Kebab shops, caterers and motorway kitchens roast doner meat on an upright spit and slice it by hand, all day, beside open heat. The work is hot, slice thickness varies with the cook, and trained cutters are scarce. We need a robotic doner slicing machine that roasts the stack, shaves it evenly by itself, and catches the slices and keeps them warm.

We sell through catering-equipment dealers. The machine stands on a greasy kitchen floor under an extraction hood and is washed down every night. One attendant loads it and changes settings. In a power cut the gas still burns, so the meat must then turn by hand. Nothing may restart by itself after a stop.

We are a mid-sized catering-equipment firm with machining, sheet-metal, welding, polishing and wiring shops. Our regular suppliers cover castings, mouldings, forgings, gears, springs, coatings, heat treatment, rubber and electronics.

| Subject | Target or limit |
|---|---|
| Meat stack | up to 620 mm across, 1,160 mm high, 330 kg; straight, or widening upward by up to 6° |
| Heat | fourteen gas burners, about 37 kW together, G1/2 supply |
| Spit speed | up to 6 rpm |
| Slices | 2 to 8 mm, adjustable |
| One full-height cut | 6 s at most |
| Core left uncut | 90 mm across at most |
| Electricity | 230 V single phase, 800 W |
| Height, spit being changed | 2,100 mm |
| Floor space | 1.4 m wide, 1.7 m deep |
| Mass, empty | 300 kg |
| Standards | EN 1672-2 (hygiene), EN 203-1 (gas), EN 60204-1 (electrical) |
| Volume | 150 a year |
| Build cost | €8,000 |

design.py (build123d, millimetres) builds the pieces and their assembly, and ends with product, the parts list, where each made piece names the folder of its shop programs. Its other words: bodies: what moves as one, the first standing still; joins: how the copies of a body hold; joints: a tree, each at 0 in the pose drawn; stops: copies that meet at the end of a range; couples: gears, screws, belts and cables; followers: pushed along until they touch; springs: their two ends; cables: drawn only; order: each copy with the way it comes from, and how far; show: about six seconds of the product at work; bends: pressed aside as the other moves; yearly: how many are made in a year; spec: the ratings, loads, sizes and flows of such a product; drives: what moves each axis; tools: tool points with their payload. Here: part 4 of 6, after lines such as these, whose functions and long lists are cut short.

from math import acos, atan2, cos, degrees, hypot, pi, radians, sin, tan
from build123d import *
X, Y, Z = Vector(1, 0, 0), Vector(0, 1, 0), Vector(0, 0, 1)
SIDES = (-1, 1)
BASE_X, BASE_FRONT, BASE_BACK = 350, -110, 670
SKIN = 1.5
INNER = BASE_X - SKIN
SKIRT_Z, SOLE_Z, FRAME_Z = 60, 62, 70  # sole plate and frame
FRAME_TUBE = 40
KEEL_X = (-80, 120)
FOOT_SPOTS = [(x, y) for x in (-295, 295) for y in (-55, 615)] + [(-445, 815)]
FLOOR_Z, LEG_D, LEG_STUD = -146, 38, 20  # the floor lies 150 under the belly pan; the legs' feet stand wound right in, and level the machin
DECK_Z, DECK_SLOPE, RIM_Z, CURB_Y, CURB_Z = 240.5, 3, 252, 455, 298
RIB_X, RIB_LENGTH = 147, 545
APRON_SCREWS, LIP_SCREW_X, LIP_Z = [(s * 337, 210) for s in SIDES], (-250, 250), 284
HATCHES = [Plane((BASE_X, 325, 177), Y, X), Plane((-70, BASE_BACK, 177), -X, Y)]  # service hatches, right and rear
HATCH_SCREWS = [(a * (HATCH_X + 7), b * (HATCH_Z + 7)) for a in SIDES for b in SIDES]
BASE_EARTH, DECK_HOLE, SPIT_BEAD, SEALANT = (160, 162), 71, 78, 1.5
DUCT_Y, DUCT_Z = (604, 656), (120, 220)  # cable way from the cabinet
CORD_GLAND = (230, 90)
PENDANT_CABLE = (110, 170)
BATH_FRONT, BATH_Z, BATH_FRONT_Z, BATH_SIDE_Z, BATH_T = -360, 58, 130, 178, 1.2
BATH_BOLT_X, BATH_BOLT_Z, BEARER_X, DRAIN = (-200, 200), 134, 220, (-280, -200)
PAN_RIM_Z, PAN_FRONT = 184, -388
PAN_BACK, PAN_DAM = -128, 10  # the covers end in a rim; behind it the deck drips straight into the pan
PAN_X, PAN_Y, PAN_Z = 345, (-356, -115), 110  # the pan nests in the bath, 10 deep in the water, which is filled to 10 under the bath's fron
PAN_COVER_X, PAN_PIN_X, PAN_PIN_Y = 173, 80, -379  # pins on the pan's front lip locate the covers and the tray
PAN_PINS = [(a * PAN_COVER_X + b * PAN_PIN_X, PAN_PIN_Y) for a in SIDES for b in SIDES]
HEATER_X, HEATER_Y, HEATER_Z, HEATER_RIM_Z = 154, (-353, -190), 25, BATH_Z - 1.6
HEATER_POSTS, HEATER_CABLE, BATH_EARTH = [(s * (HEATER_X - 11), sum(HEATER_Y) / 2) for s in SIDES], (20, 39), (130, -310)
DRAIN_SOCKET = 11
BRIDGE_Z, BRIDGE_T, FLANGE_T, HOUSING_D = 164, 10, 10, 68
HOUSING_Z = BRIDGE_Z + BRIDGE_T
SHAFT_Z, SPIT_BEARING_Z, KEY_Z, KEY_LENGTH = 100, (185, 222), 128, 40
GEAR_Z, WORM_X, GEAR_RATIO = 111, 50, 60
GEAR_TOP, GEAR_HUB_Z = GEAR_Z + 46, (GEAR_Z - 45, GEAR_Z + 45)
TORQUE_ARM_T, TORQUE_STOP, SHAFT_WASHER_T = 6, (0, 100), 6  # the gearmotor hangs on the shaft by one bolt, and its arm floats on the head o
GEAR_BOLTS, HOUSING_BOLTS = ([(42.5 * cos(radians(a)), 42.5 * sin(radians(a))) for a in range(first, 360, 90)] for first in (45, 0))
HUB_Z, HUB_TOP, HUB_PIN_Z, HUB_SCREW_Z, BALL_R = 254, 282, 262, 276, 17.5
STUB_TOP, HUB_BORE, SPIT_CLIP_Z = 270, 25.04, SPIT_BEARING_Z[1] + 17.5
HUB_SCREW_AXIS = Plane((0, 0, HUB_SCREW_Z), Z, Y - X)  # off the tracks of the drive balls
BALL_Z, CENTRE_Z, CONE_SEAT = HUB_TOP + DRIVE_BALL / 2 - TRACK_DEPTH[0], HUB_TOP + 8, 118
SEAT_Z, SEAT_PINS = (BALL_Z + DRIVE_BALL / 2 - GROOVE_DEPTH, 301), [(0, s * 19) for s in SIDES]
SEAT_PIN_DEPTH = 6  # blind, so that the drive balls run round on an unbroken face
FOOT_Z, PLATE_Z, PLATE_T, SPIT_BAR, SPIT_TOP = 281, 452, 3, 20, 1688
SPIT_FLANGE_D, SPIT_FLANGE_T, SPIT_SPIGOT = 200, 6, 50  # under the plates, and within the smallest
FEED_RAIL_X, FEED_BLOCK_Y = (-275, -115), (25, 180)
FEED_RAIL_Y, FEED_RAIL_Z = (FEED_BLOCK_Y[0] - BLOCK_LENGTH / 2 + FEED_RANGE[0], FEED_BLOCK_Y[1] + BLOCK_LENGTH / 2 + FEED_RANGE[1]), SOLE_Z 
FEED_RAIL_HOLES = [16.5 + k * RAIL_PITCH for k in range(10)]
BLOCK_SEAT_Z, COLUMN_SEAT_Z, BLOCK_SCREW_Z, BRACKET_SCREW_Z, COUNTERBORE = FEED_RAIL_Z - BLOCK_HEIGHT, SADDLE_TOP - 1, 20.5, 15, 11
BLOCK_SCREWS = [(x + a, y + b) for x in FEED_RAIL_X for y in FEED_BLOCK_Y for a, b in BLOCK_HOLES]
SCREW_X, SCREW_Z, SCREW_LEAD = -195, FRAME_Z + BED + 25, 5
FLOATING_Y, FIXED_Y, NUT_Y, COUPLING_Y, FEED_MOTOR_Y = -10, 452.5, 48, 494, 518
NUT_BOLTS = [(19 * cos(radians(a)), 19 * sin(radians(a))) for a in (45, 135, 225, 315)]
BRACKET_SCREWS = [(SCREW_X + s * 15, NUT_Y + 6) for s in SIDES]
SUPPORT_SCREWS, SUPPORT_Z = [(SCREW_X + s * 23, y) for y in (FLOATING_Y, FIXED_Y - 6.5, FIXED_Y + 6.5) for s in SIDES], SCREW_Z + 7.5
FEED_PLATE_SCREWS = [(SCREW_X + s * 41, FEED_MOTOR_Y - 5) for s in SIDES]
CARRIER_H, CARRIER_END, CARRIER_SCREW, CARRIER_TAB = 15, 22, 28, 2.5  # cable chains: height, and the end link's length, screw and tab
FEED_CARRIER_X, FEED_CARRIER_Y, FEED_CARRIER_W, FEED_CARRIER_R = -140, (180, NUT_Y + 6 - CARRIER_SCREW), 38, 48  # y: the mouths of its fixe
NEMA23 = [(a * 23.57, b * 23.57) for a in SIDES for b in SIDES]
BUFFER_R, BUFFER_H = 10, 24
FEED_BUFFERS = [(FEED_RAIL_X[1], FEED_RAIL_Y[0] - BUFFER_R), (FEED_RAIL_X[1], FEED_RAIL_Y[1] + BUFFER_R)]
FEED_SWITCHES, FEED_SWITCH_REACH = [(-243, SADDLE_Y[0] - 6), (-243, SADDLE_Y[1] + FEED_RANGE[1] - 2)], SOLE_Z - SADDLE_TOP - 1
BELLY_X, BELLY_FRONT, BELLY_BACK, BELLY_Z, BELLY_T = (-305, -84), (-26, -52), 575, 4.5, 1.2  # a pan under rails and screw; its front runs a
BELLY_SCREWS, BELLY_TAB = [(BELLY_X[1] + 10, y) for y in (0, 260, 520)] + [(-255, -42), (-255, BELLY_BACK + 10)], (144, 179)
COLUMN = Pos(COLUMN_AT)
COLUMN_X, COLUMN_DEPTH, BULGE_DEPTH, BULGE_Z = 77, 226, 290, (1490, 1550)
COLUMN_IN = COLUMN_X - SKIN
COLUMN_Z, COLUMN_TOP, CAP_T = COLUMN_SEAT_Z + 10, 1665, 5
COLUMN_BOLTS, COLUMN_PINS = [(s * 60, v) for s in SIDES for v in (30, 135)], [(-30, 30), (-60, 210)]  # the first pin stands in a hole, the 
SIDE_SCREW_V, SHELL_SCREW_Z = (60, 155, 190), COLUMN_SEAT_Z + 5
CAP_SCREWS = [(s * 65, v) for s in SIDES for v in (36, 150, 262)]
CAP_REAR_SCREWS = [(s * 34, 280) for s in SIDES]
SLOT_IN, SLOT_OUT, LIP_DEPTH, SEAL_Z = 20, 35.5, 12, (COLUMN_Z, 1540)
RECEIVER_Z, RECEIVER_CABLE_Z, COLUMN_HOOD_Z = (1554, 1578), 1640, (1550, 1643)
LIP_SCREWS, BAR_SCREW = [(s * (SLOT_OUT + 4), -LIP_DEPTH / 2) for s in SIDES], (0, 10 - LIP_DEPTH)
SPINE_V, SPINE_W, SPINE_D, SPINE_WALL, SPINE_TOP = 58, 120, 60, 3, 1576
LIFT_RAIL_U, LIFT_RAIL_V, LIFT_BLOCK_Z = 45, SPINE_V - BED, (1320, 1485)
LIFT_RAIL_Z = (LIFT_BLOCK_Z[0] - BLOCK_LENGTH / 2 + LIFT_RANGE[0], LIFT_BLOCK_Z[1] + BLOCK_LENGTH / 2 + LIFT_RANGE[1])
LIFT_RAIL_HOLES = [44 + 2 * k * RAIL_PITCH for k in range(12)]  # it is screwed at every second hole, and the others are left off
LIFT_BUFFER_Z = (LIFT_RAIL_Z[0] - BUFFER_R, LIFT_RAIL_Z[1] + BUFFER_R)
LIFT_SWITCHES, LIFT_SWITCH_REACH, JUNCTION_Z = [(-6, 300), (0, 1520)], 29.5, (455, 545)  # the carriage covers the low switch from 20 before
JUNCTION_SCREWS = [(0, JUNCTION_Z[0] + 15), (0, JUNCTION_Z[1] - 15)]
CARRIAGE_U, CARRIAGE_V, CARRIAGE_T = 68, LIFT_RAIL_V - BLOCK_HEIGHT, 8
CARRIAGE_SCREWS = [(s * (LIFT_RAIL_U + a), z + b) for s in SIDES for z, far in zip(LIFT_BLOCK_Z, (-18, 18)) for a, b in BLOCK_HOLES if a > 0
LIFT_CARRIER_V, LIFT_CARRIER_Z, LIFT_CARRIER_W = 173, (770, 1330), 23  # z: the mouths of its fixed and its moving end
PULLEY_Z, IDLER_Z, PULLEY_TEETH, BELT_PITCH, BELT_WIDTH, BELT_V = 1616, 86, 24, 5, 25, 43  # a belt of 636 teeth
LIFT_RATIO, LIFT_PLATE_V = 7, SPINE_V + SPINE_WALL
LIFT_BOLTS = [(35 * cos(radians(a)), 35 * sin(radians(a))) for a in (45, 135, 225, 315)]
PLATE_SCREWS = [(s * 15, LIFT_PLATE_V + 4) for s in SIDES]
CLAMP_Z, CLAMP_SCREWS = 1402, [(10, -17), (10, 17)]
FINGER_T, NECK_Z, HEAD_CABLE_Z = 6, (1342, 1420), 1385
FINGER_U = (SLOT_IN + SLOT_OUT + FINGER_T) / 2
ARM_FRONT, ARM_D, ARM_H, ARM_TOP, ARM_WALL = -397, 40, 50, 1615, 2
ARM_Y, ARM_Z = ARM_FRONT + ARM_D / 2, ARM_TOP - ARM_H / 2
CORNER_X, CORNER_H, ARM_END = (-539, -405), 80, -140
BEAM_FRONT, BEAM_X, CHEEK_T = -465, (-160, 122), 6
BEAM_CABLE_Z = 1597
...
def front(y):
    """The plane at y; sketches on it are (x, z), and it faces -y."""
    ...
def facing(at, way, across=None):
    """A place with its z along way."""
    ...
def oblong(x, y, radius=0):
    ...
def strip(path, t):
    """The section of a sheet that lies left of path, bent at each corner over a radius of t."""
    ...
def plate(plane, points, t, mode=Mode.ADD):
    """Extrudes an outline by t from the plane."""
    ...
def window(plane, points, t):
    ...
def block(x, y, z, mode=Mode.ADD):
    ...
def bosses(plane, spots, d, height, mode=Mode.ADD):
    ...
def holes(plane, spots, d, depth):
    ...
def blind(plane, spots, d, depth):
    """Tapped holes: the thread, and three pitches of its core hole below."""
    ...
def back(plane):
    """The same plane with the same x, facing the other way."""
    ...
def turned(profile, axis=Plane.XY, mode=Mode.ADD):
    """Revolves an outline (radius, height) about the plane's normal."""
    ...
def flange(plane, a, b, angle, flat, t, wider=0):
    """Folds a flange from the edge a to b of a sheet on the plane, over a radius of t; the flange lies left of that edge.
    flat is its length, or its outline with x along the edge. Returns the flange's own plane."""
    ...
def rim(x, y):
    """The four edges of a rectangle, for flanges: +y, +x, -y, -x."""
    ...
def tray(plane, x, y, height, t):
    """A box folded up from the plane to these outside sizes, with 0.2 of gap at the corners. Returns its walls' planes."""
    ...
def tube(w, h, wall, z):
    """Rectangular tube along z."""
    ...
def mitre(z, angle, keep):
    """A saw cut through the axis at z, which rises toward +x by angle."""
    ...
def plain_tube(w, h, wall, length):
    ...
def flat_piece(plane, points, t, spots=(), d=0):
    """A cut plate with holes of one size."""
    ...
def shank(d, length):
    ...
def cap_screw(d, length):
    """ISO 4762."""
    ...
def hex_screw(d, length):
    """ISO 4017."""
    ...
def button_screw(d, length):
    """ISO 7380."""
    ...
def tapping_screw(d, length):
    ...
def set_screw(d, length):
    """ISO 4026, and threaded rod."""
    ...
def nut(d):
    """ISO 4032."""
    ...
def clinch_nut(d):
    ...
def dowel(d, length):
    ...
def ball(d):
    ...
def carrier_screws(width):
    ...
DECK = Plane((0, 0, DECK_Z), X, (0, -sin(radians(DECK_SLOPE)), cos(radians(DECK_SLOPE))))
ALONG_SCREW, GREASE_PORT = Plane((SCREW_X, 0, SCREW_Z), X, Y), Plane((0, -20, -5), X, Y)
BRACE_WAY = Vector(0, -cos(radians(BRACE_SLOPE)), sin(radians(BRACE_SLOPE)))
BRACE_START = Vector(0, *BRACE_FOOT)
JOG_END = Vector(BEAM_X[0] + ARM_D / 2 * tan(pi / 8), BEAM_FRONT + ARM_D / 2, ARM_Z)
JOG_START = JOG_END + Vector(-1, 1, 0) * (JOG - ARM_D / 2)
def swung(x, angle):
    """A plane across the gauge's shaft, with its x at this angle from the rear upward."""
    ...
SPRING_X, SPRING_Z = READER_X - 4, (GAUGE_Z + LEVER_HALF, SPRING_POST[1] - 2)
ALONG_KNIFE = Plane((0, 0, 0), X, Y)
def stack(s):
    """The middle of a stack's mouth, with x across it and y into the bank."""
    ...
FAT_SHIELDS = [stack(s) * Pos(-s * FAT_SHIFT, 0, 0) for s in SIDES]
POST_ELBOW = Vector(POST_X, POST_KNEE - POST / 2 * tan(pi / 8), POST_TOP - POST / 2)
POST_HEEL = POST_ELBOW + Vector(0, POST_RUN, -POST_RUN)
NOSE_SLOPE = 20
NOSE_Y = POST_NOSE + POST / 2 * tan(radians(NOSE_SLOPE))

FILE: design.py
def make_wing_screw():
    with BuildPart() as part:
        turned(shank(6, 12) + [(5, 0), (5, 16), (0, 16)])
        plate(front(3.5), oblong((-17, 17), (13, 28), 5), 7)
    return part.part


# ======== Cabinet


def make_cabinet():
    (x0, x1), (y0, y1) = CABINET_X, CABINET_Y
    with BuildPart() as part:
        plate(level(FRAME_Z), strip([(x0, y0), (x1, y0), (x1, y1), (x0, y1)], SKIN), CABINET_TOP - SKIN - FRAME_Z)
        window(side(x1 - SKIN), oblong(DUCT_Y, DUCT_Z, 10), SKIN)
        holes(side(x1 - SKIN), PANEL_SPOTS, 7.1, SKIN)
        holes(front(y0 + SKIN), [(POST_BOLT_X, z + dz) for z in POST_PLATE_Z for dz in POST_BOLT_Z], CLEAR[6], SKIN)
        holes(front(y1), [(DOOR_SCREW_X, z) for z in DOOR_SCREW_Z], PILOT, SKIN)
        holes(front(y1), [CABINET_EARTH], 6, SKIN)
    return part.part


def make_cabinet_top():
    return flat_piece(level(CABINET_TOP - SKIN), oblong(CABINET_X, CABINET_Y, 3), SKIN)


def make_cabinet_floor():
    with BuildPart() as part:
        plate(level(FRAME_Z), oblong((CABINET_X[0], CABINET_X[1] - SKIN), (CABINET_Y[0] + SKIN, CABINET_Y[1] - SKIN), SKIN), 3)
        holes(level(FRAME_Z), CABINET_BOLTS, CLEAR[6], 3)
        holes(level(FRAME_Z), FOOT_SPOTS[-1:], 30, 3)
    return part.part


def make_door():
    t, face = 1.2, side(DOOR_X[0])
    with BuildPart() as part:
        tray(face, (CABINET_Y[0] - t - 0.3, CABINET_Y[1] + t), (FRAME_Z - t - 0.3, CABINET_TOP + t), DOOR_X[1] - DOOR_X[0], t)
        holes(face, [(CABINET_MID, z) for z in VENT_Z], 112, t)
        holes(face, [(CABINET_MID + a, z + b) for z in VENT_Z for a, b in VENT_HOLES], CLEAR[4], t)
        holes(front(CABINET_Y[1] + t), [(DOOR_SCREW_X, z) for z in DOOR_SCREW_Z], CLEAR[4], t)
        holes(face, DOOR_TABS, CLEAR[4], t)
        holes(face, [DOOR_EARTH], 6, t)
    return part.part


def make_door_tab():
    with BuildPart() as part:
        block((-4, 4), (-8, 8), (0, 55))
        blind(Plane.XY, [(0, 0)], 4, 9)
    return part.part


def make_earth_stud():
    with BuildPart() as part:
        turned([(0, 0), (3, 0), (3, 11.4), (2.4, 12), (0, 12)])
    return part.part


def make_earth_lug():
    with BuildPart() as part:
        plate(Plane.XY, [(-6, -6, 5.9), (6, -6), (10, -2.5), (22, -2.5), (22, 2.5), (10, 2.5), (6, 6), (-6, 6, 5.9)], 0.8)
        bosses(side(13), [(0, 2.4)], 4.4, 9)
        holes(Plane.XY, [(0, 0)], 6.4, 0.8)
    return part.part


def vent_frame(depth):
    plate(Plane.XY, oblong((-60, 60), (-60, 60), 6), depth)
    holes(Plane.XY, VENT_HOLES, 4, depth)


def make_fan():
    with BuildPart() as part:
        vent_frame(25)
        holes(Plane.XY, [(0, 0)], 114, 25)
        bosses(level(2), [(0, 0)], 44, 21)
        for k in range(7):
            plate(level(8).rotated((0, 0, k * 360 / 7)), [(20, -6), (57.5, -16), (57.5, 6), (20, 6)], 3)
    return part.part


def make_filter():
    with BuildPart() as part:
        vent_frame(12)
        for k in range(-4, 5):
            window(Plane.XY, oblong((-44, 44), (10 * k - 3, 10 * k + 3)), 12)
    return part.part


def make_panel():
    face = side(PANEL_X - 2)
    with BuildPart() as part:
        plate(face, oblong((CABINET_MID - 120, CABINET_MID + 120), PANEL_Z, 4), 2)
        holes(face, PANEL_SPOTS, CLEAR[5], 2)
        holes(face, [(y, z) for y in DIN_SCREW_Y for z in DIN_Z], PILOT, 2)
        holes(face, [(CABINET_MID + a, BOARD_Z + b) for a, b in BOARD_HOLES], 4.2, 2)
    return part.part


def make_din_rail():
    """TS 35 x 7.5, along x."""
    with BuildPart() as part:
        half = [(13.5, 0), (13.5, 6.5), (17.5, 6.5), (17.5, 7.5), (12.5, 7.5), (12.5, 1)]
        plate(side(-116), half + [(-y, z) for y, z in half[::-1]], 232)
        holes(Plane.XY, [(y - CABINET_MID, 0) for y in DIN_SCREW_Y], CLEAR[4], 1)
    return part.part


def module(width, height, depth):
    """A unit that clips on the rail, with a row of terminals above and below."""
    with BuildPart() as part:
        half = [(17.5, 7.5), (17.5, 6.5), (16.9, 6.5), (16.9, 4), (height / 2, 4), (height / 2, depth - 14), (height / 2 - 12, depth - 14), (height / 2 - 12, depth)]
        plate(side(-width / 2), half + [(-y, z) for y, z in half[::-1]], width)
        count = max(int(width / 9), 1)
        holes(level(depth - 18), [((k - (count - 1) / 2) * 8, s * (height / 2 - 6)) for k in range(count) for s in SIDES], 4.5, 4)
    return part.part


END_CLAMP = 6
MODULES = {  # rail, place along it, width, height, depth
    "Terminals": (0, -62, 70, 50, 48), "Breaker": (0, -6, 36, 86, 76), "Mains filter": (0, 52, 60, 100, 70),
    "Drive supply": (1, -50, 86, 126, 134), "Control supply": (1, 20, 40, 126, 118), "Contactor": (1, 72, 45, 80, 95),
    "Stop relay": (2, -84, 23, 100, 115), "Lift driver": (2, -35, 45, 140, 100), "Spit driver": (2, 25, 50, 140, 100), "Feed driver": (2, 78, 34, 118, 80),
    "Knife driver": (3, -70, 34, 118, 80), "Slide driver": (3, -15, 36, 90, 70), "Output relays": (3, 50, 54, 80, 76)}


def make_board():
    return flat_piece(Plane.XY, oblong((-BOARD_SIZE[0] / 2, BOARD_SIZE[0] / 2), (-BOARD_SIZE[1] / 2, BOARD_SIZE[1] / 2)), 1.6, BOARD_HOLES, 3.2)


# ======== Pendant


def make_hood():
    t, flare = 1.2, degrees(atan2(HOOD_MOUTH - HOOD_BACK, HOOD_DEPTH))
    half, high, reach = HOOD_BACK - 2, HOOD_Z[1] - HOOD_Z[0], hypot(HOOD_MOUTH - HOOD_BACK, HOOD_DEPTH) - 2
    wing = [(0, 0), (high, 0), (high, reach), (60, reach), (-6, reach - 4, 12), (10, reach - 40, 20)]
    with BuildPart() as part:
        plate(front(HOOD_DEPTH), oblong((-half, half), HOOD_Z), t)
        flange(front(HOOD_DEPTH), (-half, HOOD_Z[0]), (-half, HOOD_Z[1]), 90 - flare, wing, t)
        flange(front(HOOD_DEPTH), (half, HOOD_Z[1]), (half, HOOD_Z[0]), 90 - flare, [(high - p[0], *p[1:]) for p in wing], t)
        holes(front(HOOD_DEPTH), PENDANT_SCREWS, CLEAR[4], t)
        holes(front(HOOD_DEPTH), [HOOD_CABLE], 16, t)
    return part.part


def make_hood_roof():
    t, roof = 1.2, level(HOOD_Z[1])
    with BuildPart() as part:
        plate(roof, [(HOOD_MOUTH, -2), (HOOD_BACK, HOOD_DEPTH, 2), (-HOOD_BACK, HOOD_DEPTH, 2), (-HOOD_MOUTH, -2)], t)
        flange(roof, (HOOD_MOUTH, -2), (-HOOD_MOUTH, -2), -90, 9, t)
    return part.part


def make_pendant_box():
    t, face = 1.2, back(front(PENDANT_FACE))
    x, y, deep = (2 * t - PENDANT_X, PENDANT_X - 2 * t), (2 * t - PENDANT_Z[1], -2 * t - PENDANT_Z[0]), HOOD_DEPTH - t - PENDANT_FACE
    with BuildPart() as part:
        plate(face, oblong(x, y), t)
        for k, (a, b) in enumerate(rim(x, y)):
            high = deep - (2 if k % 2 else 4) * t
            wall = flange(face, a, b, 90, high, t, t - 0.2 if k % 2 else 0)
            if k % 2 == 0:
                flange(wall, (0, high), (x[1] - x[0], high), -90, 15, t)
        inside = front(PENDANT_FACE + t)
        window(inside, oblong((-42, 42), (SCREEN_Z - 62, SCREEN_Z + 62), 2), t)
        holes(inside, SCREEN_SCREWS, CLEAR[3], t)
        holes(inside, [(0, STOP_Z)], 22.3, t)
        holes(level(PENDANT_Z[0]), [RESET_AT], 19.3, t)
        holes(front(HOOD_DEPTH - t), PENDANT_SCREWS, PILOT, t)
    return part.part


def make_screen_case():
    with BuildPart() as part:
        plate(front(PENDANT_FACE), oblong((-55, 55), (SCREEN_Z - 76, SCREEN_Z + 76), 3), 7)
        block((-41, 41), (PENDANT_FACE, PENDANT_FACE + 45), (SCREEN_Z - 61, SCREEN_Z + 61))
        block((-37, 37), (PENDANT_FACE - 7, PENDANT_FACE - 5), (SCREEN_Z - 59, SCREEN_Z + 47), Mode.SUBTRACT)
        holes(front(PENDANT_FACE), SCREEN_SCREWS, 3, 5.5)
    return part.part


def make_screen():
    with BuildPart() as part:
        block((-37, 37), (PENDANT_FACE - 6, PENDANT_FACE - 5), (SCREEN_Z - 59, SCREEN_Z + 47))
    return part.part


def make_stop_body():
    with BuildPart() as part:
        plate(Plane.XY, oblong((-22, 22), (-24, 32), 3), 1.5)
        turned([(0, -42), (11, -42), (11, 0), (14, 1.5), (14, 12), (0, 12)])
    return part.part


def make_stop_head():
    with BuildPart() as part:
        turned([(0, 12), (12, 12), (20, 17), (20, 26, 3), (0, 29)])
    return part.part


def make_reset_button():
    with BuildPart() as part:
        turned([(0, -25), (9.5, -25), (9.5, 0), (11, 0), (11, 1), (9.5, 2), (7, 2), (7, 3), (0, 3)])
    return part.part


def make_stem():
    return plain_tube(STEM_W, STEM_D, 2, STEM_Z[1] - STEM_Z[0])


def make_pendant_arm():
    length = (PENDANT_ARM.position.X - BASE_X) / sin(radians(PENDANT_TURN))
    with BuildPart() as part:
        tube(25, 25, 2, (0, length + 30))
        mitre(length, 90 - PENDANT_TURN, Keep.BOTTOM)
    return part.part


# ======== Places of all copies; a screw's z points out of its hole


def on(plane, spots, way=1, frame=Pos()):
    return [frame * facing(plane.from_local_coords(tuple(s)), plane.z_dir * way, plane.x_dir) for s in spots]


def both_sides(x, spots, frame=Pos()):
    return on(side(-x), spots, -1, frame) + on(side(x), spots, 1, frame)


def shifted(places, step):
    return [place * step for place in places]


HERE = [Pos()]
FRAME_MID = FRAME_Z + FRAME_TUBE / 2
SPINDLE = HEAD * ALONG_KNIFE.location
RADIAL = facing((0, 0, 0), X, Y)
SCREW_AXIS = ALONG_SCREW.location
COUPLING = facing((SCREW_X, COUPLING_Y, SCREW_Z), Y, Z)
SPIT_MOTOR, FEED_MOTOR = facing((WORM_X, 72, GEAR_Z), Y), SCREW_AXIS * Pos(0, 0, FEED_MOTOR_Y)
LIFT_MOTOR, LIFT_PULLEY = COLUMN * facing((0, LIFT_PLATE_V + 8, PULLEY_Z), Y), COLUMN * facing((0, BELT_V, PULLEY_Z), -Y, Z)
SLIDE_MOTOR, SPROCKET = facing((SLIDE_WORM[0], SPROCKET_Y - 36, SLIDE_WORM[1]), -Y), facing((CHAIN_X, SPROCKET_Y, CHAIN_Z), X, -Z)
CHAIN_IDLER = facing((CHAIN_X, CHAIN_IDLER_Y, CHAIN_Z), X, Y)
TAPERS = [Pos(0, 0, SPIT_BEARING_Z[0]), facing((0, 0, SPIT_BEARING_Z[1] + 17), -Z)]
GAUGE_CRANK, READER_LEVER = swung(CRANK_X, CRANK_TILT).location, swung(LEVER_X, 180).location
THICKNESS_AXIS = HEAD * facing((0, 0, THICKNESS_S), Y)
BURNERS = [BANK * stack(s) * Pos(0, 0, FIRST_BURNER + k * BURNER_PITCH) for s in SIDES for k in range(BURNER_ROWS)]
KNOBS = on(KNOB_PANEL, KNOB_SPOTS, 1, BANK)
TAPS = [at * Rot(0, 0, 180 if u < 0 else 0) for at, (u, z) in zip(KNOBS, KNOB_SPOTS)]
GAS_RAIL = BANK * facing(MANIFOLD_AT, Z, KNOB_ALONG)
DIN_RAILS = [facing((PANEL_X - 2, CABINET_MID, z), -X, Y) for z in DIN_Z]
BOARD = facing((PANEL_X - 8, CABINET_MID, BOARD_Z), -X, Y)
STOP_BUTTON = PENDANT * facing((0, PENDANT_FACE, STOP_Z), -Y)
BAR_ENDS = [(x, BAR_Z) for x in BAR_X]
TILT_WASHERS = on(side(TILT_RIB_X[0] - 6), [(TILT_Y, z) for z in TILT_Z], -1, BANK) + on(side(TILT_RIB_X[1] + 14), [(TILT_Y, z) for z in TILT_Z], 1, BANK)
COCK = Pos(*DRAIN, BATH_Z - DRAIN_SOCKET - 1.6)  # its gasket, 2 thick, is squeezed by a fifth
SADDLE_WASHERS = on(level(BLOCK_SCREW_Z), BLOCK_SCREWS, -1)
CARRIAGE_WASHERS = on(front(CARRIAGE_V - CARRIAGE_T), CARRIAGE_SCREWS, 1, COLUMN)
FEED_CARRIER = [Pos(FEED_CARRIER_X, y, FRAME_Z + 2 * k * FEED_CARRIER_R) for k, y in enumerate(FEED_CARRIER_Y)]
LIFT_CARRIER = [COLUMN * facing((u, LIFT_CARRIER_V, z), X * s, Y * s) for u, z, s in zip((SPINE_W / 2, -CARRIAGE_U), LIFT_CARRIER_Z, SIDES)]
FEED_STOPS = on(level(SOLE_Z), FEED_BUFFERS, -1)
LIFT_STOPS = on(front(SPINE_V), [(s * LIFT_RAIL_U, z) for s in SIDES for z in LIFT_BUFFER_Z], 1, COLUMN)
CLAMP_SPOTS = [(CHAIN_CLAMP_Y + y, z) for y, z in CHAIN_CLAMP_SCREWS]
BUSHES = on(front(TABLE_Y[0]), BAR_ENDS) + on(front(TABLE_Y[1]), BAR_ENDS, -1)
EARTH_STUDS = [*on(front(CABINET_Y[1]), [CABINET_EARTH]), facing((DOOR_X[0], *DOOR_EARTH), X, -Y), facing((BASE_EARTH[0], BASE_BACK, BASE_EARTH[1]), -Y, -X)]
EARTH_SEATS = [at * Pos(0, 0, t) for at, t in zip(EARTH_STUDS, (SKIN, 1.2, SKIN))] + [facing((*BATH_EARTH, BATH_Z - 0.8), -Z, Y)]

PLACES = {
    # Base
    **dict.fromkeys(["Sole plate", "Spit bridge", "Right wall", "Left wall", "Motor hanger", "Deck", "Spit sealant", "Post sealant", "Left sealant", "Right sealant"], HERE),
    **dict.fromkeys(["Bath", "Heater box", "Heater seal", "Pan", "Flared tray"], HERE),
    "Side tube": [facing((s * (INNER - FRAME_TUBE / 2), BASE_FRONT + SKIN + 2, FRAME_MID), Y) for s in SIDES],
    "Cross tube": [facing((FRAME_TUBE - INNER, y, FRAME_MID), X, Y) for y in (BASE_FRONT + SKIN + FRAME_TUBE / 2, BASE_BACK - SKIN - FRAME_TUBE / 2)],
    "Keel tube": [facing((x, BASE_FRONT + SKIN + FRAME_TUBE, FRAME_MID), Y) for x in KEEL_X],
    "Bridge post": [Pos(x, 0, FRAME_Z + FRAME_TUBE) for x in KEEL_X],
    "Bath bearer": [Pos(s * BEARER_X, 0, 0) for s in SIDES],
    "Hatch cover": [plane.location for plane in HATCHES],
    "Hatch screw": [screw for plane in HATCHES for screw in on(plane.offset(1), HATCH_SCREWS)],
    "Guide beam": [facing((GUIDE_X, BAR_FRONT[1], GUIDE_Z), Y)],
    "Beam post": [Pos(GUIDE_X, 570, 76)],
    "Rear rail": [facing((-BASE_X, BAR_BACK - 20, GUIDE_Z), X, Y)],
    "Rear leg": [Pos(20 - BASE_X, BAR_BACK - 20, FRAME_Z)],
    "Bar lug": [Pos(BAR_X[1], BAR_FRONT[1] - 6, BAR_Z)] + [Pos(x, BAR_BACK, BAR_Z) for x in BAR_X],
    "Guide post": [Pos(BAR_X[0], BAR_FRONT[0] - 6, 0)],
    **dict.fromkeys(["Foot", "Leg"], on(level(FLOOR_Z), FOOT_SPOTS)),
    "Foot nut": on(level(FRAME_Z), FOOT_SPOTS),
    "Deck rib": [facing(DECK.from_local_coords((s * RIB_X, CURB_Y - 5 - RIB_LENGTH, SKIN + 7.5)), DECK.y_dir, DECK.z_dir) for s in SIDES],
    "Deck screw": on(front(BASE_FRONT - SKIN), APRON_SCREWS) + on(front(BASE_BACK + SKIN), [(x, LIP_Z) for x in LIP_SCREW_X], -1),
    "Bath screw": on(front(BASE_FRONT - BATH_T), [(x, BATH_BOLT_Z) for x in BATH_BOLT_X]),
    "Bath nut": on(front(BASE_FRONT + SKIN), [(x, BATH_BOLT_Z) for x in BATH_BOLT_X], -1),
    "Pan rail": [facing((BATH_T - BASE_X, PAN_Y[0], PAN_Z), Y, X), facing((BASE_X - BATH_T, PAN_Y[1], PAN_Z), -Y, -X)],
    "Pan bar": [facing((0, PAN_BACK - 7, PAN_RIM_Z - 10), X, Y)],
    "Heater": [Pos(0, sum(HEATER_Y) / 2, BATH_Z)],
    "Weld stud": on(level(BATH_Z), [BATH_EARTH], -1),
    "Heater post": on(level(HEATER_Z + 1), HEATER_POSTS),
    "Heater screw": on(level(HEATER_Z), HEATER_POSTS, -1),
    "Heater gland": on(front(HEATER_Y[1]), [HEATER_CABLE], -1),
    "Gland nut": on(front(HEATER_Y[1] - 1), [HEATER_CABLE]),
    **dict.fromkeys(["Drain cock", "Drain lever"], [COCK]),
    "Drain gasket": [Pos(*DRAIN, BATH_Z - DRAIN_SOCKET - 2)],
    "Drain socket": [Pos(*DRAIN, BATH_Z - DRAIN_SOCKET)],
    "Pan cover": [Pos(s * PAN_COVER_X, 0, PAN_RIM_Z) for s in SIDES],
    "Pan pin": on(level(PAN_RIM_Z - 1), PAN_PINS),
    "Cord gland": on(level(SOLE_Z), [CORD_GLAND], -1),
    "Cable bush": on(side(INNER), [PENDANT_CABLE, (GUIDE_CABLE_Y, GUIDE_Z)], -1) + on(front(HOOD_DEPTH), [HOOD_CABLE], -1, PENDANT)
    + on(front(BEAM_FRONT), [(0, BEAM_CABLE_Z)]) + on(front(SPINE_V + SPINE_D), LIFT_SWITCHES, -1, COLUMN),
    "Small cable bush": on(side(READER_X), [READER_CABLE], -1),
    "Plug": [PLUG],
    # Spit
    **dict.fromkeys(["Spit housing", "Spit shaft", "Key", "Spit gear case", "Spit gear wheel", "Torque arm", "Hub", "Hub cap", "Ball post", "Spit foot", "Foot seat", "Spit bar"], HERE),
    "Spit flange": [Pos(0, 0, PLATE_Z - SPIT_FLANGE_T)],
    **dict.fromkeys(["Taper cup", "Taper cone"], TAPERS),
    "Spit shim": [Pos(0, 0, SPIT_CLIP_Z - 0.5)],
    "Spit circlip": [Pos(0, 0, SPIT_CLIP_Z)],
    "Spit seal": [Pos(0, 0, RIM_Z - 8)],
    **dict.fromkeys(["Spit stator", "Spit rotor"], [SPIT_MOTOR]),

    "Spit gear screw": on(level(HOUSING_Z + FLANGE_T), HOUSING_BOLTS) + on(level(BRIDGE_Z), [TORQUE_STOP], -1) + on(level(GEAR_TOP + TORQUE_ARM_T), GEAR_BOLTS),
    "Shaft washer": on(level(GEAR_HUB_Z[0]), [(0, 0)], -1),
    "Shaft screw": on(level(GEAR_HUB_Z[0] - SHAFT_WASHER_T), [(0, 0)], -1),
    "Hub pin": [facing((0, -25, HUB_PIN_Z), Y)],
    "Hub set screw": [on(HUB_SCREW_AXIS.offset(s * (9.97 + 12)), [(0, 0)], s)[0] for s in SIDES],
    "Seat pin": on(level(SEAT_Z[1] - SEAT_PIN_DEPTH + 0.5), SEAT_PINS),
    "Drive ball": [Pos(s * BALL_R, 0, BALL_Z) for s in SIDES],
    "Centre ball": [Pos(0, 0, CENTRE_Z)],
    "Spit tip": [Pos(0, 0, SPIT_TOP)],
    "Large plate": [Pos(0, 0, PLATE_Z)],
    "Middle plate": [Pos(0, 0, PLATE_Z + PLATE_T) * Rot(0, 0, 180)],
    "Small plate": [Pos(0, 0, PLATE_Z + 2 * PLATE_T)],
    # Feed
    **dict.fromkeys(["Feed rail", "Feed rail seat"], [facing((x, FEED_RAIL_Y[0], FEED_RAIL_Z), -Z, Y) for x in FEED_RAIL_X]),
    "Feed rail screw": on(level(FEED_RAIL_Z - 9), [(x, FEED_RAIL_Y[0] + y) for x in FEED_RAIL_X for y in FEED_RAIL_HOLES], -1) + on(level(FRAME_Z + 12), FEED_PLATE_SCREWS),
    "Feed block": [facing((x, y, FEED_RAIL_Z), -Z, Y * -s) for x in FEED_RAIL_X for s, y in zip(SIDES, FEED_BLOCK_Y)],
    **dict.fromkeys(["Saddle", "Belly pan"], HERE),
    "Saddle washer": SADDLE_WASHERS,
    "Saddle screw": shifted(SADDLE_WASHERS, Pos(0, 0, 1)),
    "Nut bracket": [Pos(SCREW_X, NUT_Y, 0)],
    "Nut bracket screw": on(level(BRACKET_SCREW_Z), BRACKET_SCREWS, -1),
    "Ball screw": [SCREW_AXIS],
    "Ball nut": [SCREW_AXIS * Pos(0, 0, NUT_Y)],
    "Ball nut screw": on(level(NUT_Y - 10), NUT_BOLTS, -1, SCREW_AXIS),
    "Grease nipple": on(GREASE_PORT, [(0, 0)], -1, SCREW_AXIS * Pos(0, 0, NUT_Y)),
    "Floating support": [Pos(SCREW_X, FLOATING_Y, SCREW_Z)],
    "Floating race": [SCREW_AXIS * Pos(0, 0, FLOATING_Y - 4)],
    "Fixed support": [Pos(SCREW_X, FIXED_Y, SCREW_Z)],
    "Fixed race": [SCREW_AXIS * Pos(0, 0, FIXED_Y - 10)],
    "Floating seat": [Pos(SCREW_X, FLOATING_Y, FRAME_Z)],
    "Fixed seat": [Pos(SCREW_X, FIXED_Y, FRAME_Z)],
    "Support screw": on(level(SUPPORT_Z), SUPPORT_SCREWS),
    "Feed cable chain": FEED_CARRIER,
    "Lift cable chain": LIFT_CARRIER,
    "Feed chain screw": [screw for at in FEED_CARRIER for screw in on(level(CARRIER_TAB), carrier_screws(FEED_CARRIER_W), 1, at)],
    "Lift chain screw": [screw for at in LIFT_CARRIER for screw in on(level(CARRIER_TAB), carrier_screws(LIFT_CARRIER_W), 1, at)],
    "Feed motor plate": [Pos(SCREW_X, FEED_MOTOR_Y - 10, 0)],
    "Coupling": [COUPLING],
    "Coupling set screw": [COUPLING * Pos(r + 6, 0, z) * RADIAL for r, z in ((5, -8), (4, 9))],
    **dict.fromkeys(["Feed stator", "Feed rotor"], [FEED_MOTOR]),
    "Feed motor screw": on(level(5), NEMA23, 1, FEED_MOTOR),
    **dict.fromkeys(["Feed buffer", "Feed buffer sleeve"], FEED_STOPS),
    "Feed buffer screw": shifted(FEED_STOPS, Pos(0, 0, BUFFER_H)),
    "Feed switch": on(level(SOLE_Z), FEED_SWITCHES, -1),
    # Column
    **dict.fromkeys(["Column foot", "Column seat", "Lift motor plate", "Lift belt", "Column left", "Column right", "Column back", "Column hood", "Receiver", "Junction box", "Column cap"], [COLUMN]),
    "Junction screw": on(front(SPINE_V + SPINE_D + 20), JUNCTION_SCREWS, -1, COLUMN),
    "Column screw": on(level(COLUMN_Z), COLUMN_BOLTS, 1, COLUMN),
    "Column pin": on(level(COLUMN_SEAT_Z - 16), COLUMN_PINS, 1, COLUMN),
    "Spine": [COLUMN * Pos(0, SPINE_V + SPINE_D / 2, 0)],
    **dict.fromkeys(["Lift rail", "Lift rail seat"], [COLUMN * facing((s * LIFT_RAIL_U, LIFT_RAIL_V, LIFT_RAIL_Z[0]), -Y, Z) for s in SIDES]),
    "Lift rail screw": on(front(LIFT_RAIL_V - 9), [(s * LIFT_RAIL_U, LIFT_RAIL_Z[0] + z) for s in SIDES for z in LIFT_RAIL_HOLES], 1, COLUMN),
    "Nut strip": [COLUMN * Pos(s * LIFT_RAIL_U, LIFT_PLATE_V + 4, 0) for s in SIDES],
    "Tension pad": [COLUMN * Pos(0, LIFT_PLATE_V, IDLER_Z)],
    "Chain anchor": [COLUMN * Pos(SPINE_W / 2, 0, 0)],
    "Chain arm": [COLUMN * Pos(-CARRIAGE_U - 3, 0, 0)],
    **dict.fromkeys(["Lift buffer", "Lift buffer sleeve"], LIFT_STOPS),
    "Lift buffer screw": shifted(LIFT_STOPS, Pos(0, 0, BUFFER_H)),
    "Lift switch": on(front(SPINE_V), LIFT_SWITCHES, 1, COLUMN),
    **dict.fromkeys(["Lift gear case", "Lift gear output", "Lift stator", "Lift rotor"], [LIFT_MOTOR]),
    "Lift gear screw": on(level(-8), LIFT_BOLTS, -1, LIFT_MOTOR),
    **dict.fromkeys(["Lift pulley", "Lift key"], [LIFT_PULLEY]),
    "Pulley set screw": [LIFT_PULLEY * Pos(17, 0, 0) * RADIAL],
    "Tension hub": on(front(SPINE_V), [(0, IDLER_Z)], 1, COLUMN),
    "Tension pulley": on(front(BELT_V), [(0, IDLER_Z)], 1, COLUMN),
    "Tension screw": on(front(SPINE_V - 32), [(0, IDLER_Z)], 1, COLUMN),
    "Corner angle": [COLUMN * Pos(-COLUMN_IN, 0, COLUMN_Z), COLUMN * facing((COLUMN_IN, 0, COLUMN_TOP), -Z, -X)],
    "Slot lip": on(Plane.XY, LIP_SCREWS, 1, COLUMN),
    **dict.fromkeys(["Centre bar", "Bar plug"], [COLUMN * Pos(BAR_SCREW)]),
    "Long cable bush": on(front(20 - LIP_DEPTH), [(0, RECEIVER_CABLE_Z)], -1, COLUMN),
    "Slot seal": [COLUMN * Pos(s * u, BAR_SCREW[1], 0) * Rot(0, 0, 90 - 90 * s * way) for u, way in ((SLOT_OUT, -1), (SLOT_IN, 1)) for s in SIDES],
    "Column side screw": both_sides(COLUMN_X, [(v, SHELL_SCREW_Z) for v in SIDE_SCREW_V], COLUMN),
    "Centre bar screw": on(front(20 - LIP_DEPTH - SKIN), [(0, SHELL_SCREW_Z)], 1, COLUMN),
    "Cap tapping screw": on(level(COLUMN_TOP + CAP_T), CAP_SCREWS + CAP_REAR_SCREWS, 1, COLUMN),
    "Lip screw": on(level(COLUMN_TOP + CAP_T), LIP_SCREWS + [BAR_SCREW], 1, COLUMN),
    "Motor plate screw": on(level(COLUMN_TOP + CAP_T), PLATE_SCREWS, 1, COLUMN),
    # Arm
    "Lift block": [COLUMN * facing((s * LIFT_RAIL_U, LIFT_RAIL_V, z), -Y, Z) for s in SIDES for z in LIFT_BLOCK_Z],
    **dict.fromkeys(["Carriage plate", "Bracket wrap"], [COLUMN]),
    "Carriage washer": CARRIAGE_WASHERS,
    "Carriage screw": shifted(CARRIAGE_WASHERS, Pos(0, 0, 1)),
    "Belt clamp": [COLUMN * Pos(0, 0, CLAMP_Z)],
    "Belt clamp screw": on(front(SPINE_V - 8), [(u, CLAMP_Z + z) for u, z in CLAMP_SCREWS], -1, COLUMN),
    "Finger": [COLUMN * Pos(FINGER_U - FINGER_T, 0, 0)],
    "Cable finger": [COLUMN * Pos(-FINGER_U, 0, 0)],
    "Brace": [COLUMN * facing(BRACE_START, BRACE_WAY, BRACE_WAY.cross(X))],
    "Corner box": [facing((CORNER_X[0], ARM_Y, ARM_TOP - CORNER_H / 2), X, Y)],
    "Arm tube": [facing((CORNER_X[1], ARM_Y, ARM_Z), X, Y)],
    "Jog": [facing(JOG_START, X - Y, X + Y)],
    "Head beam": [facing(JOG_END, X, Y)],
    **dict.fromkeys(["Corner cap", "Arm end", "Head cheek", "Reader plate", "Reader cover", "Hall sensor", "Left ear", "Right ear", "Shield"], HERE),
    "Gauge": on(side(GAUGE_X[0] + EAR_T), [GAUGE_AXIS]),
    "Gauge stop": on(side(ARM_END), [GAUGE_STOP]) + on(side(BEAM_X[1] + CHEEK_T), [GAUGE_STOP], -1),
    "Head lug": [Pos(-BOX_IN, 0, 0), Pos(BOX_IN - 0.3 - HEAD_LUG_T, 0, 0)],
    "Head pin": both_sides(BOX_X - 10, [ANGLE_PIVOT]),
    "Angle washer": on(side(-BOX_X), [ANGLE_CLAMP], -1),
    "Angle screw": on(side(-BOX_X - 1.6), [ANGLE_CLAMP], -1),
    "Shield peg": on(level(ARM_TOP), SHIELD_PEGS),
    "Gauge liner": on(side(READER_X), [PIVOT], -1) + on(side(ARM_END + 6), [PIVOT]),
    **dict.fromkeys(["Gauge shaft", "Magnet"], on(side(SHAFT_END), [PIVOT])),
    "Gauge crank": [GAUGE_CRANK],
    "Crank pin": [GAUGE_CRANK * Pos(CRANK_R, 0, 0)],
    "Reader lever": [READER_LEVER],
    "Lever pin": [at * facing((0, -9, 3), Y) for at in (GAUGE_CRANK, READER_LEVER)],
    "Stop pin": on(side(CORNER_X[0]), [READER_STOP], -1),
    "Spring post": on(side(READER_X), [SPRING_POST], -1),
    "Gauge spring": [Pos(SPRING_X, SPRING_POST[0], SPRING_Z[0])],
    "Hall screw": on(side(READER_X - 12), HALL_SCREWS, -1),
    "Reader screw": on(front(READER_Y[0] - 1), [READER_SCREW]) + on(front(READER_Y[1] + 1), [READER_SCREW], -1) + on(level(ARM_TOP - CORNER_H), CORNER_SCREWS, -1),
    **dict.fromkeys(["Plunger body", "Plunger pin"], on(side(BEAM_X[1] + CHEEK_T), [PIVOT])),
    # Knife head
    **dict.fromkeys(["Head box", "Head box end", "Thrust plate", "Yoke", "Motor flange", "Guard plate", "Deflector", "Guard", "Motor cover", "Cover end"], [HEAD]),
    "Bulkhead": [HEAD * Pos(0, w, 0) for w in BULKHEAD_W],
    "Rod liner": on(front(BULKHEAD_W[0]), RODS, 1, HEAD) + on(front(BULKHEAD_W[1] + 6), RODS, -1, HEAD),
    "Cradle rod": on(front(ROD_W[0]), RODS, -1, HEAD),
    "Flange screw": on(front(HOUSING_W[0]), RODS, -1, HEAD) + on(front(ROD_W[0] - 8), RODS, 1, HEAD),
    **dict.fromkeys(["Thickness screw", "Thickness knob"], [THICKNESS_AXIS]),
    "Wave washer": [THICKNESS_AXIS * Pos(0, 0, THRUST_W - 6.6)],
    "Thickness clip": [THICKNESS_AXIS * Pos(0, 0, THRUST_W + 0.1)],
    "Knob set screw": [THICKNESS_AXIS * Pos(7, 0, KNOB_SCREW_W) * RADIAL],
    **dict.fromkeys(["Knife housing", "Knife stator", "Knife rotor", "Spindle", "Knife", "Knife screw"], [SPINDLE]),
    **dict.fromkeys(["Spindle outer ring", "Spindle inner ring"], [SPINDLE * Pos(0, 0, w) for w in SPINDLE_BEARING_W]),
    "Bearing spacer": [SPINDLE * Pos(0, 0, SPINDLE_BEARING_W[0] + 9)],
    "Spindle seal": [SPINDLE * Pos(0, 0, SPINDLE_BEARING_W[1] + 9)],
    "Spindle circlip": [SPINDLE * Pos(0, 0, SPINDLE_BEARING_W[0] - 1)],
    "Spindle set screw": [SPINDLE * Pos(7.5, 0, SPINDLE_SCREW_W) * RADIAL],
    **{name: on(level(-9), [DRIVE_PINS[d]], 1, SPINDLE) for name, d in (("Drive pin", 3), ("Keying pin", 2.5))},
    "Housing screw": on(level(HOUSING_W[1] + 2), HEAD_BOLTS, 1, SPINDLE),
    "Guard nut": [on(side(s * (GUARD_X - 2)), [THUMB_AT], -s, HEAD)[0] for s in SIDES],
    "Thumb screw": both_sides(GUARD_X + 1.2, [THUMB_AT], HEAD),
    "Cover screw": both_sides(COVER_X, COVER_SCREWS, HEAD) + both_sides(GUARD_X + 1.2, [GUARD_HOOK], HEAD),
    # Burner carriage
    "Left bar": [facing((BAR_X[0], BAR_FRONT[0], BAR_Z), Y)],
    "Right bar": [facing((BAR_X[1], BAR_FRONT[1], BAR_Z), Y)],
    "Bar screw": on(front(BAR_FRONT[1] - 6), BAR_ENDS[1:]) + on(front(BAR_BACK + 6), BAR_ENDS, -1),
    "Guide post screw": on(front(BAR_FRONT[0] - 12), BAR_ENDS[:1]),
    **dict.fromkeys(["Table", "Tube lug", "Front tab", "Rear tab", "Jack nut", "Slide gear case", "Chain guard"], HERE),
    "Skirt screw": on(side(TABLE_X[1]), SKIRT_SCREWS),
    "Ear screw": on(level(TABLE_Z), EAR_SCREWS),
    "Tilt jack": [Pos(*JACK, JACK_Z)],
    "Table tube": [facing((TABLE_TUBE_X[0], y, TABLE_Z - TABLE_T - 15), X, Y) for y in TABLE_TUBE_Y],
    "Table nut": on(level(TABLE_Z - TABLE_T), TABLE_SCREWS),
    "Table screw": on(level(TABLE_Z), TABLE_SCREWS),
    "Floating lug": [Pos(BAR_X[0], y, BAR_Z) for y in LUG_Y],
    "Bush lug": [Pos(BAR_X[1], y, BAR_Z) for y in LUG_Y],
    "Bush": BUSHES,
    "Bush clip": shifted(BUSHES, Pos(0, 0, -7.6)),
    "Tilt cheek": [Pos(TILT_RIB_X[0] - 6, 0, 0), Pos(TILT_RIB_X[1] + 8, 0, 0)],
    **dict.fromkeys(["Chain clamp", "Clamp spacer", "Chain link"], [Pos(0, CHAIN_CLAMP_Y, 0)]),
    "Chain clamp nut": on(side(TABLE_X[1] - TABLE_T), CLAMP_SPOTS, -1),
    "Chain clamp screw": on(side(CLAMP_X + 3), CLAMP_SPOTS),
    "Chain": [Pos(CHAIN_X, CHAIN_IDLER_Y, CHAIN_Z)],
    **dict.fromkeys(["Drive sprocket", "Sprocket key"], [SPROCKET]),
    "Sprocket set screw": [SPROCKET * Pos(12.5, 0, SPROCKET_SCREW_Z) * RADIAL],
    **dict.fromkeys(["Idler sprocket", "Idler race"], [CHAIN_IDLER]),
    "Idler screw": [CHAIN_IDLER * Pos(0, 0, 5.5)],
    "Idler nut": on(side(GUIDE_X + 20), [(CHAIN_IDLER_Y, CHAIN_Z)], -1),
    "Idler hanger": [Pos(0, CHAIN_IDLER_Y, 0)],
    "Hanger nut": on(side(GUIDE_X + 20), [(y, GUIDE_Z) for y in IDLER_SCREW_Y]),
    "Hanger screw": on(side(GUIDE_X + 23), [(y, GUIDE_Z) for y in IDLER_SCREW_Y]),
    "Slide gear wheel": on(side(BASE_X), [(SPROCKET_Y, CHAIN_Z)]),
    **dict.fromkeys(["Slide stator", "Slide rotor"], [SLIDE_MOTOR]),
    "Slide gear screw": on(side(BASE_X + 6), SLIDE_BOLTS),
    "Chain guard screw": on(level(GUIDE_Z - 23), [(GUIDE_X + 8, y) for y in GUARD_SCREW_Y], -1),
    "Slide switch": on(side(GUIDE_X + 20), [(y, GUIDE_Z) for y in SLIDE_SWITCH_Y]),
    # Burner bank
    **dict.fromkeys(["Bank floor", "Bank top", "Right cheek", "Left cheek", "Centre strip", "Back plate", "Gas pipe", "Inlet plate"], [BANK]),
    "Burner frame": BURNERS,
    "Wire guard": shifted(BURNERS, Pos(0, GUARD_Y, 0) * Rot(90, 0, 0)),
    **dict.fromkeys(["Burner", "Plaque"], shifted(BURNERS, Pos(0, FRAME_D, 0))),
    "Burner screw": [screw for at in BURNERS for screw in on(front(FRAME_D - 1), BURNER_SCREWS, 1, at)],
    "Fat shield": [BANK * at for at in FAT_SHIELDS],
    "Fat shield screw": [screw for at in FAT_SHIELDS for screw in on(level(-1), FAT_SCREWS, -1, BANK * at)],
    "Manifold": [GAS_RAIL],
    "Manifold plug": [GAS_RAIL * Pos(0, 0, BANK_FLOOR), GAS_RAIL * facing((0, 0, BANK_H), -Z)],
    "Manifold screw": [GAS_RAIL * facing((0, 0, 0), -Z), GAS_RAIL * Pos(0, 0, BANK_H + SKIN)],
    "Test nipple": [GAS_RAIL * facing((0, MANIFOLD / 2, TEST_Z), Y)],
    "Gas inlet": [BANK * facing(PIPE_END, Y)],
    "Inlet screw": on(front(BANK_BACK + 4), INLET_SCREWS, -1, BANK),
    "Tap": TAPS,
    "Tap gasket": shifted(TAPS, facing((-TAP_REACH, 0, -MANIFOLD_DEPTH), X)),
    "Tap screw": shifted(TAPS, facing((-TAP_REACH - MANIFOLD - 12, 0, -MANIFOLD_DEPTH), -X)),
    **dict.fromkeys(["Tap spindle", "Knob"], shifted(KNOBS, Rot(0, 0, -KNOB_SET))),
    "Handle": [BANK * KNOB_PANEL.location],
    "Handle screw": on(KNOB_PANEL.offset(-BANK_T), HANDLE_SPOTS, -1, BANK),
    "Wing post": on(level(BANK_FLOOR), WING_PIVOTS, 1, BANK),
    "Wing pin": on(level(BANK_H + SKIN), WING_PIVOTS + WING_STOPS, 1, BANK),
    "Corner bar": [BANK * Pos(x, BANK_BACK - BANK_T - 4, 0) * Rot(0, 0, turn) for x, turn in zip(CORNER_BAR_X, (180, 0))],
    "Back plate screw": on(front(BANK_BACK + 4), [(x, z) for x in BACK_X for z in BACK_BOLT_Z], -1, BANK),
    "Tilt rib": [BANK * Pos(x, 0, 0) for x in TILT_RIB_X],
    "Tilt washer": TILT_WASHERS,
    "Tilt screw": shifted(TILT_WASHERS, Pos(0, 0, 1.6)),
    "Rear cover": [BANK * Pos(0, 0, z) for z in REAR_COVER_Z],
    "Rear cover screw": on(front(BANK_BACK + 1), [(x, z + dz) for z in REAR_COVER_Z for x in BACK_X for dz in REAR_SCREW_Z], -1, BANK),
    # Top post
    "Post leg": [Pos(POST_X, LEG_Y, FRAME_Z)],
    "Leg cap": [Pos(POST_X, LEG_Y, LEG_TOP)],
    "Post spacer": [Pos(POST_X, (POST_Y + LEG_Y) / 2, z) for z in POST_PLATE_Z],
    "Post upright": [facing((POST_X, POST_Y, POST_FOOT), Z, Y)],
    "Post crank": [facing(POST_HEEL, Z - Y, Z + Y)],
    "Post arm": [facing(POST_ELBOW, -Y, Z)],
    "Post cap": [facing((POST_X, NOSE_Y, POST_ELBOW.Z), (0, -cos(radians(NOSE_SLOPE)), -sin(radians(NOSE_SLOPE))))],
    **dict.fromkeys(["Post pad", "Link", "Sleeve", "Centring pin"], HERE),
    "Post plate": [Pos(0, 0, z) for z in POST_PLATE_Z],
    "Post screw": on(front(CABINET_Y[0] - 3), [(POST_BOLT_X, z + dz) for z in POST_PLATE_Z for dz in POST_BOLT_Z]),
    "Post nut": on(front(CABINET_Y[0] + SKIN), [(POST_BOLT_X, z + dz) for z in POST_PLATE_Z for dz in POST_BOLT_Z], -1),
    "Post stud": on(level(POST_TOP + 26), POST_STUDS),
    "Link washer": on(level(LINK_Z + 8), POST_STUDS),
    "Dome nut": on(level(LINK_Z + 8 + 1.6), POST_STUDS),
    "Wing screw": [facing((PIN_R + 12, 0, WING_SCREW_Z), X, Z)],
    # Cabinet
    **dict.fromkeys(["Cabinet", "Cabinet top", "Cabinet floor", "Door", "Panel"], HERE),
    "Cabinet screw": on(level(FRAME_Z + 3), CABINET_BOLTS),
    "Duct trim": on(side(CABINET_X[1] - SKIN), [(sum(DUCT_Y) / 2, sum(DUCT_Z) / 2)], -1),
    "Earth stud": EARTH_STUDS,
    **{name: shifted(EARTH_SEATS, Pos(0, 0, z)) for name, z in (("Earth lock washer", 0), ("Earth lug", 0.7), ("Earth nut", 1.5))},
    "Panel standoff": on(side(CABINET_X[1]), PANEL_SPOTS, -1),
    "Panel screw": on(side(PANEL_X - 2), PANEL_SPOTS, -1) + on(level(SOLE_Z - BELLY_T), BELLY_SCREWS, -1),
    "DIN rail": DIN_RAILS,
    "DIN rail screw": on(side(PANEL_X - 3), [(y, z) for z in DIN_Z for y in DIN_SCREW_Y], -1),

    **{name: [DIN_RAILS[row] * Pos(along, 0, 0)] for name, (row, along, *_) in MODULES.items()},
    "End clamp": [DIN_RAILS[1] * Pos(MODULES["Drive supply"][1] + s * (MODULES["Drive supply"][2] + END_CLAMP) / 2, 0, 0) for s in SIDES],
    "Board": [BOARD],
    "Board standoff": on(level(-8), BOARD_HOLES, 1, BOARD),
    "Board screw": on(level(1.6), BOARD_HOLES, 1, BOARD),
    "Fan": on(side(DOOR_X[0] + 1.2), [(CABINET_MID, VENT_Z[0])]),
    "Filter": on(side(DOOR_X[0] + 1.2), [(CABINET_MID, VENT_Z[1])]),
    "Vent screw": on(side(DOOR_X[0]), [(CABINET_MID + a, z + b) for z in VENT_Z for a, b in VENT_HOLES], -1),
    "Door tab": on(side(DOOR_X[0] + 1.2), DOOR_TABS),
    "Door tab screw": on(side(DOOR_X[0]), DOOR_TABS, -1),
    "Door screw": on(front(CABINET_Y[1] + 1.2), [(DOOR_SCREW_X, z) for z in DOOR_SCREW_Z], -1),
    # Pendant
    **dict.fromkeys(["Hood", "Hood roof", "Pendant box", "Screen case", "Screen"], [PENDANT]),
    "Screen screw": on(front(PENDANT_FACE + 1.2), SCREEN_SCREWS, -1, PENDANT),
    **dict.fromkeys(["Stop body", "Stop head"], [STOP_BUTTON]),
    "Stop ring": [STOP_BUTTON * facing((0, 0, -1.2), -Z)],
    "Reset button": on(level(PENDANT_Z[0]), [RESET_AT], -1, PENDANT),
    "Reset nut": on(level(PENDANT_Z[0] + 1.2), [RESET_AT], 1, PENDANT),
    "Pendant screw": on(front(HOOD_DEPTH), PENDANT_SCREWS, -1, PENDANT),
    "Stem": [PENDANT * Pos(STEM_X, HOOD_DEPTH + STEM_D / 2, STEM_Z[0])],
    "Pendant arm": [PENDANT_ARM * facing((0, 0, 0), Y)],
}

# Screws, nuts and pins: their standard names. Those in turning parts, on the rails and in the head are set with thread locker.
STANDARD = {
    "Foot nut": "ISO4032 M12", "Deck screw": "TAPPING 4.2x9.5", "Hatch screw": "TAPPING 4.2x9.5", "Bath screw": "ISO7380 M6x8", "Bath nut": "CLINCH M6", "Heater screw": "ISO7380 M5x10",
    "Earth nut": "ISO4032 M6", "Spit gear screw": "ISO4762 M8x20", "Shaft screw": "ISO4017 M10x60", "Drive ball": "BALL 10", "Centre ball": "BALL 8",
    "Feed rail screw": "ISO4762 M5x20", "Saddle screw": "ISO4762 M5x16", "Nut bracket screw": "ISO4762 M6x35", "Ball nut screw": "ISO4762 M5x20",
    "Support screw": "ISO4762 M6x40", "Feed chain screw": "ISO7380 M3x8", "Lift chain screw": "ISO7380 M3x6", "Feed buffer screw": "ISO4762 M5x30",
    "Coupling set screw": "ISO4026 M4x6", "Feed motor screw": "ISO4762 M4x10", "Column screw": "ISO4762 M10x30", "Column pin": "ISO2338 8x24", "Junction screw": "ISO4762 M3x25",
    "Lift rail screw": "ISO4762 M5x20", "Lift buffer screw": "ISO4762 M5x35", "Lift gear screw": "ISO4762 M5x16", "Pulley set screw": "ISO4026 M5x8", "Tension screw": "ISO4762 M8x45",
    "Column side screw": "ISO7380 M4x8", "Centre bar screw": "ISO4762 M4x8", "Cap tapping screw": "TAPPING 4.2x13", "Lip screw": "ISO7380 M4x12",
    "Motor plate screw": "ISO7380 M5x12", "Carriage screw": "ISO4762 M5x14", "Belt clamp screw": "ISO4762 M5x30", "Crank pin": "ISO2338 4x10",
    "Stop pin": "ISO2338 4x12", "Gauge stop": "ISO2338 6x18", "Hall screw": "ISO4762 M3x16", "Reader screw": "ISO7380 M3x6", "Head pin": "ISO2338 6x10", "Angle screw": "ISO4762 M6x12",
    "Flange screw": "ISO4762 M6x16", "Knob set screw": "ISO4026 M3x3", "Spindle set screw": "ISO4026 M4x4", "Drive pin": "ISO2338 3x8", "Keying pin": "ISO2338 2.5x8",
    "Housing screw": "ISO4762 M4x60", "Guard nut": "CLINCH M4", "Cover screw": "ISO7380 M3x5", "Bar screw": "ISO4762 M8x20", "Guide post screw": "ISO4762 M8x25",
    "Table screw": "ISO7380 M6x16", "Ear screw": "ISO7380 M6x10", "Skirt screw": "ISO7380 M4x8", "Tap screw": "ISO4762 M5x12", "Inlet screw": "ISO4762 M6x10",
    "Chain clamp nut": "CLINCH M5", "Chain clamp screw": "ISO7380 M5x16", "Sprocket set screw": "ISO4026 M5x5", "Idler screw": "ISO4762 M8x25",
    "Idler nut": "ISO4032 M8", "Hanger screw": "ISO4762 M5x16", "Slide gear screw": "ISO4762 M5x12", "Chain guard screw": "ISO7380 M3x6", "Burner screw": "ISO7380 M4x8",
    "Fat shield screw": "ISO7380 M3x5", "Manifold screw": "ISO7380 M6x10", "Handle screw": "ISO4762 M6x10", "Back plate screw": "ISO4762 M6x12", "Tilt screw": "ISO4762 M8x16",
    "Rear cover screw": "TAPPING 4.2x9.5", "Post screw": "ISO4762 M6x12", "Post nut": "ISO4032 M6", "Post stud": "ROD M8x26", "Cabinet screw": "ISO4762 M6x10",
    "Panel screw": "ISO7380 M5x8", "DIN rail screw": "TAPPING 4.2x9.5", "Board screw": "ISO7380 M3x6", "Vent screw": "ISO7380 M4x10", "Door screw": "TAPPING 4.2x9.5",
    "Door tab screw": "ISO7380 M4x8", "Screen screw": "ISO4762 M3x6", "Pendant screw": "TAPPING 4.2x9.5"}


def standard(code):
    kind, size = code.split()
    shape = {"ISO4762": cap_screw, "ISO4017": hex_screw, "ISO7380": button_screw, "ISO4026": set_screw, "ROD": set_screw, "TAPPING": tapping_screw, "ISO4032": nut, "CLINCH": clinch_nut,
             "ISO2338": dowel, "BALL": ball}[kind]
    return shape(*map(float, size.lstrip("M").split("x")))


RAISED = Pos(0, 0, -FLOOR_Z)  # the feet then stand at 0
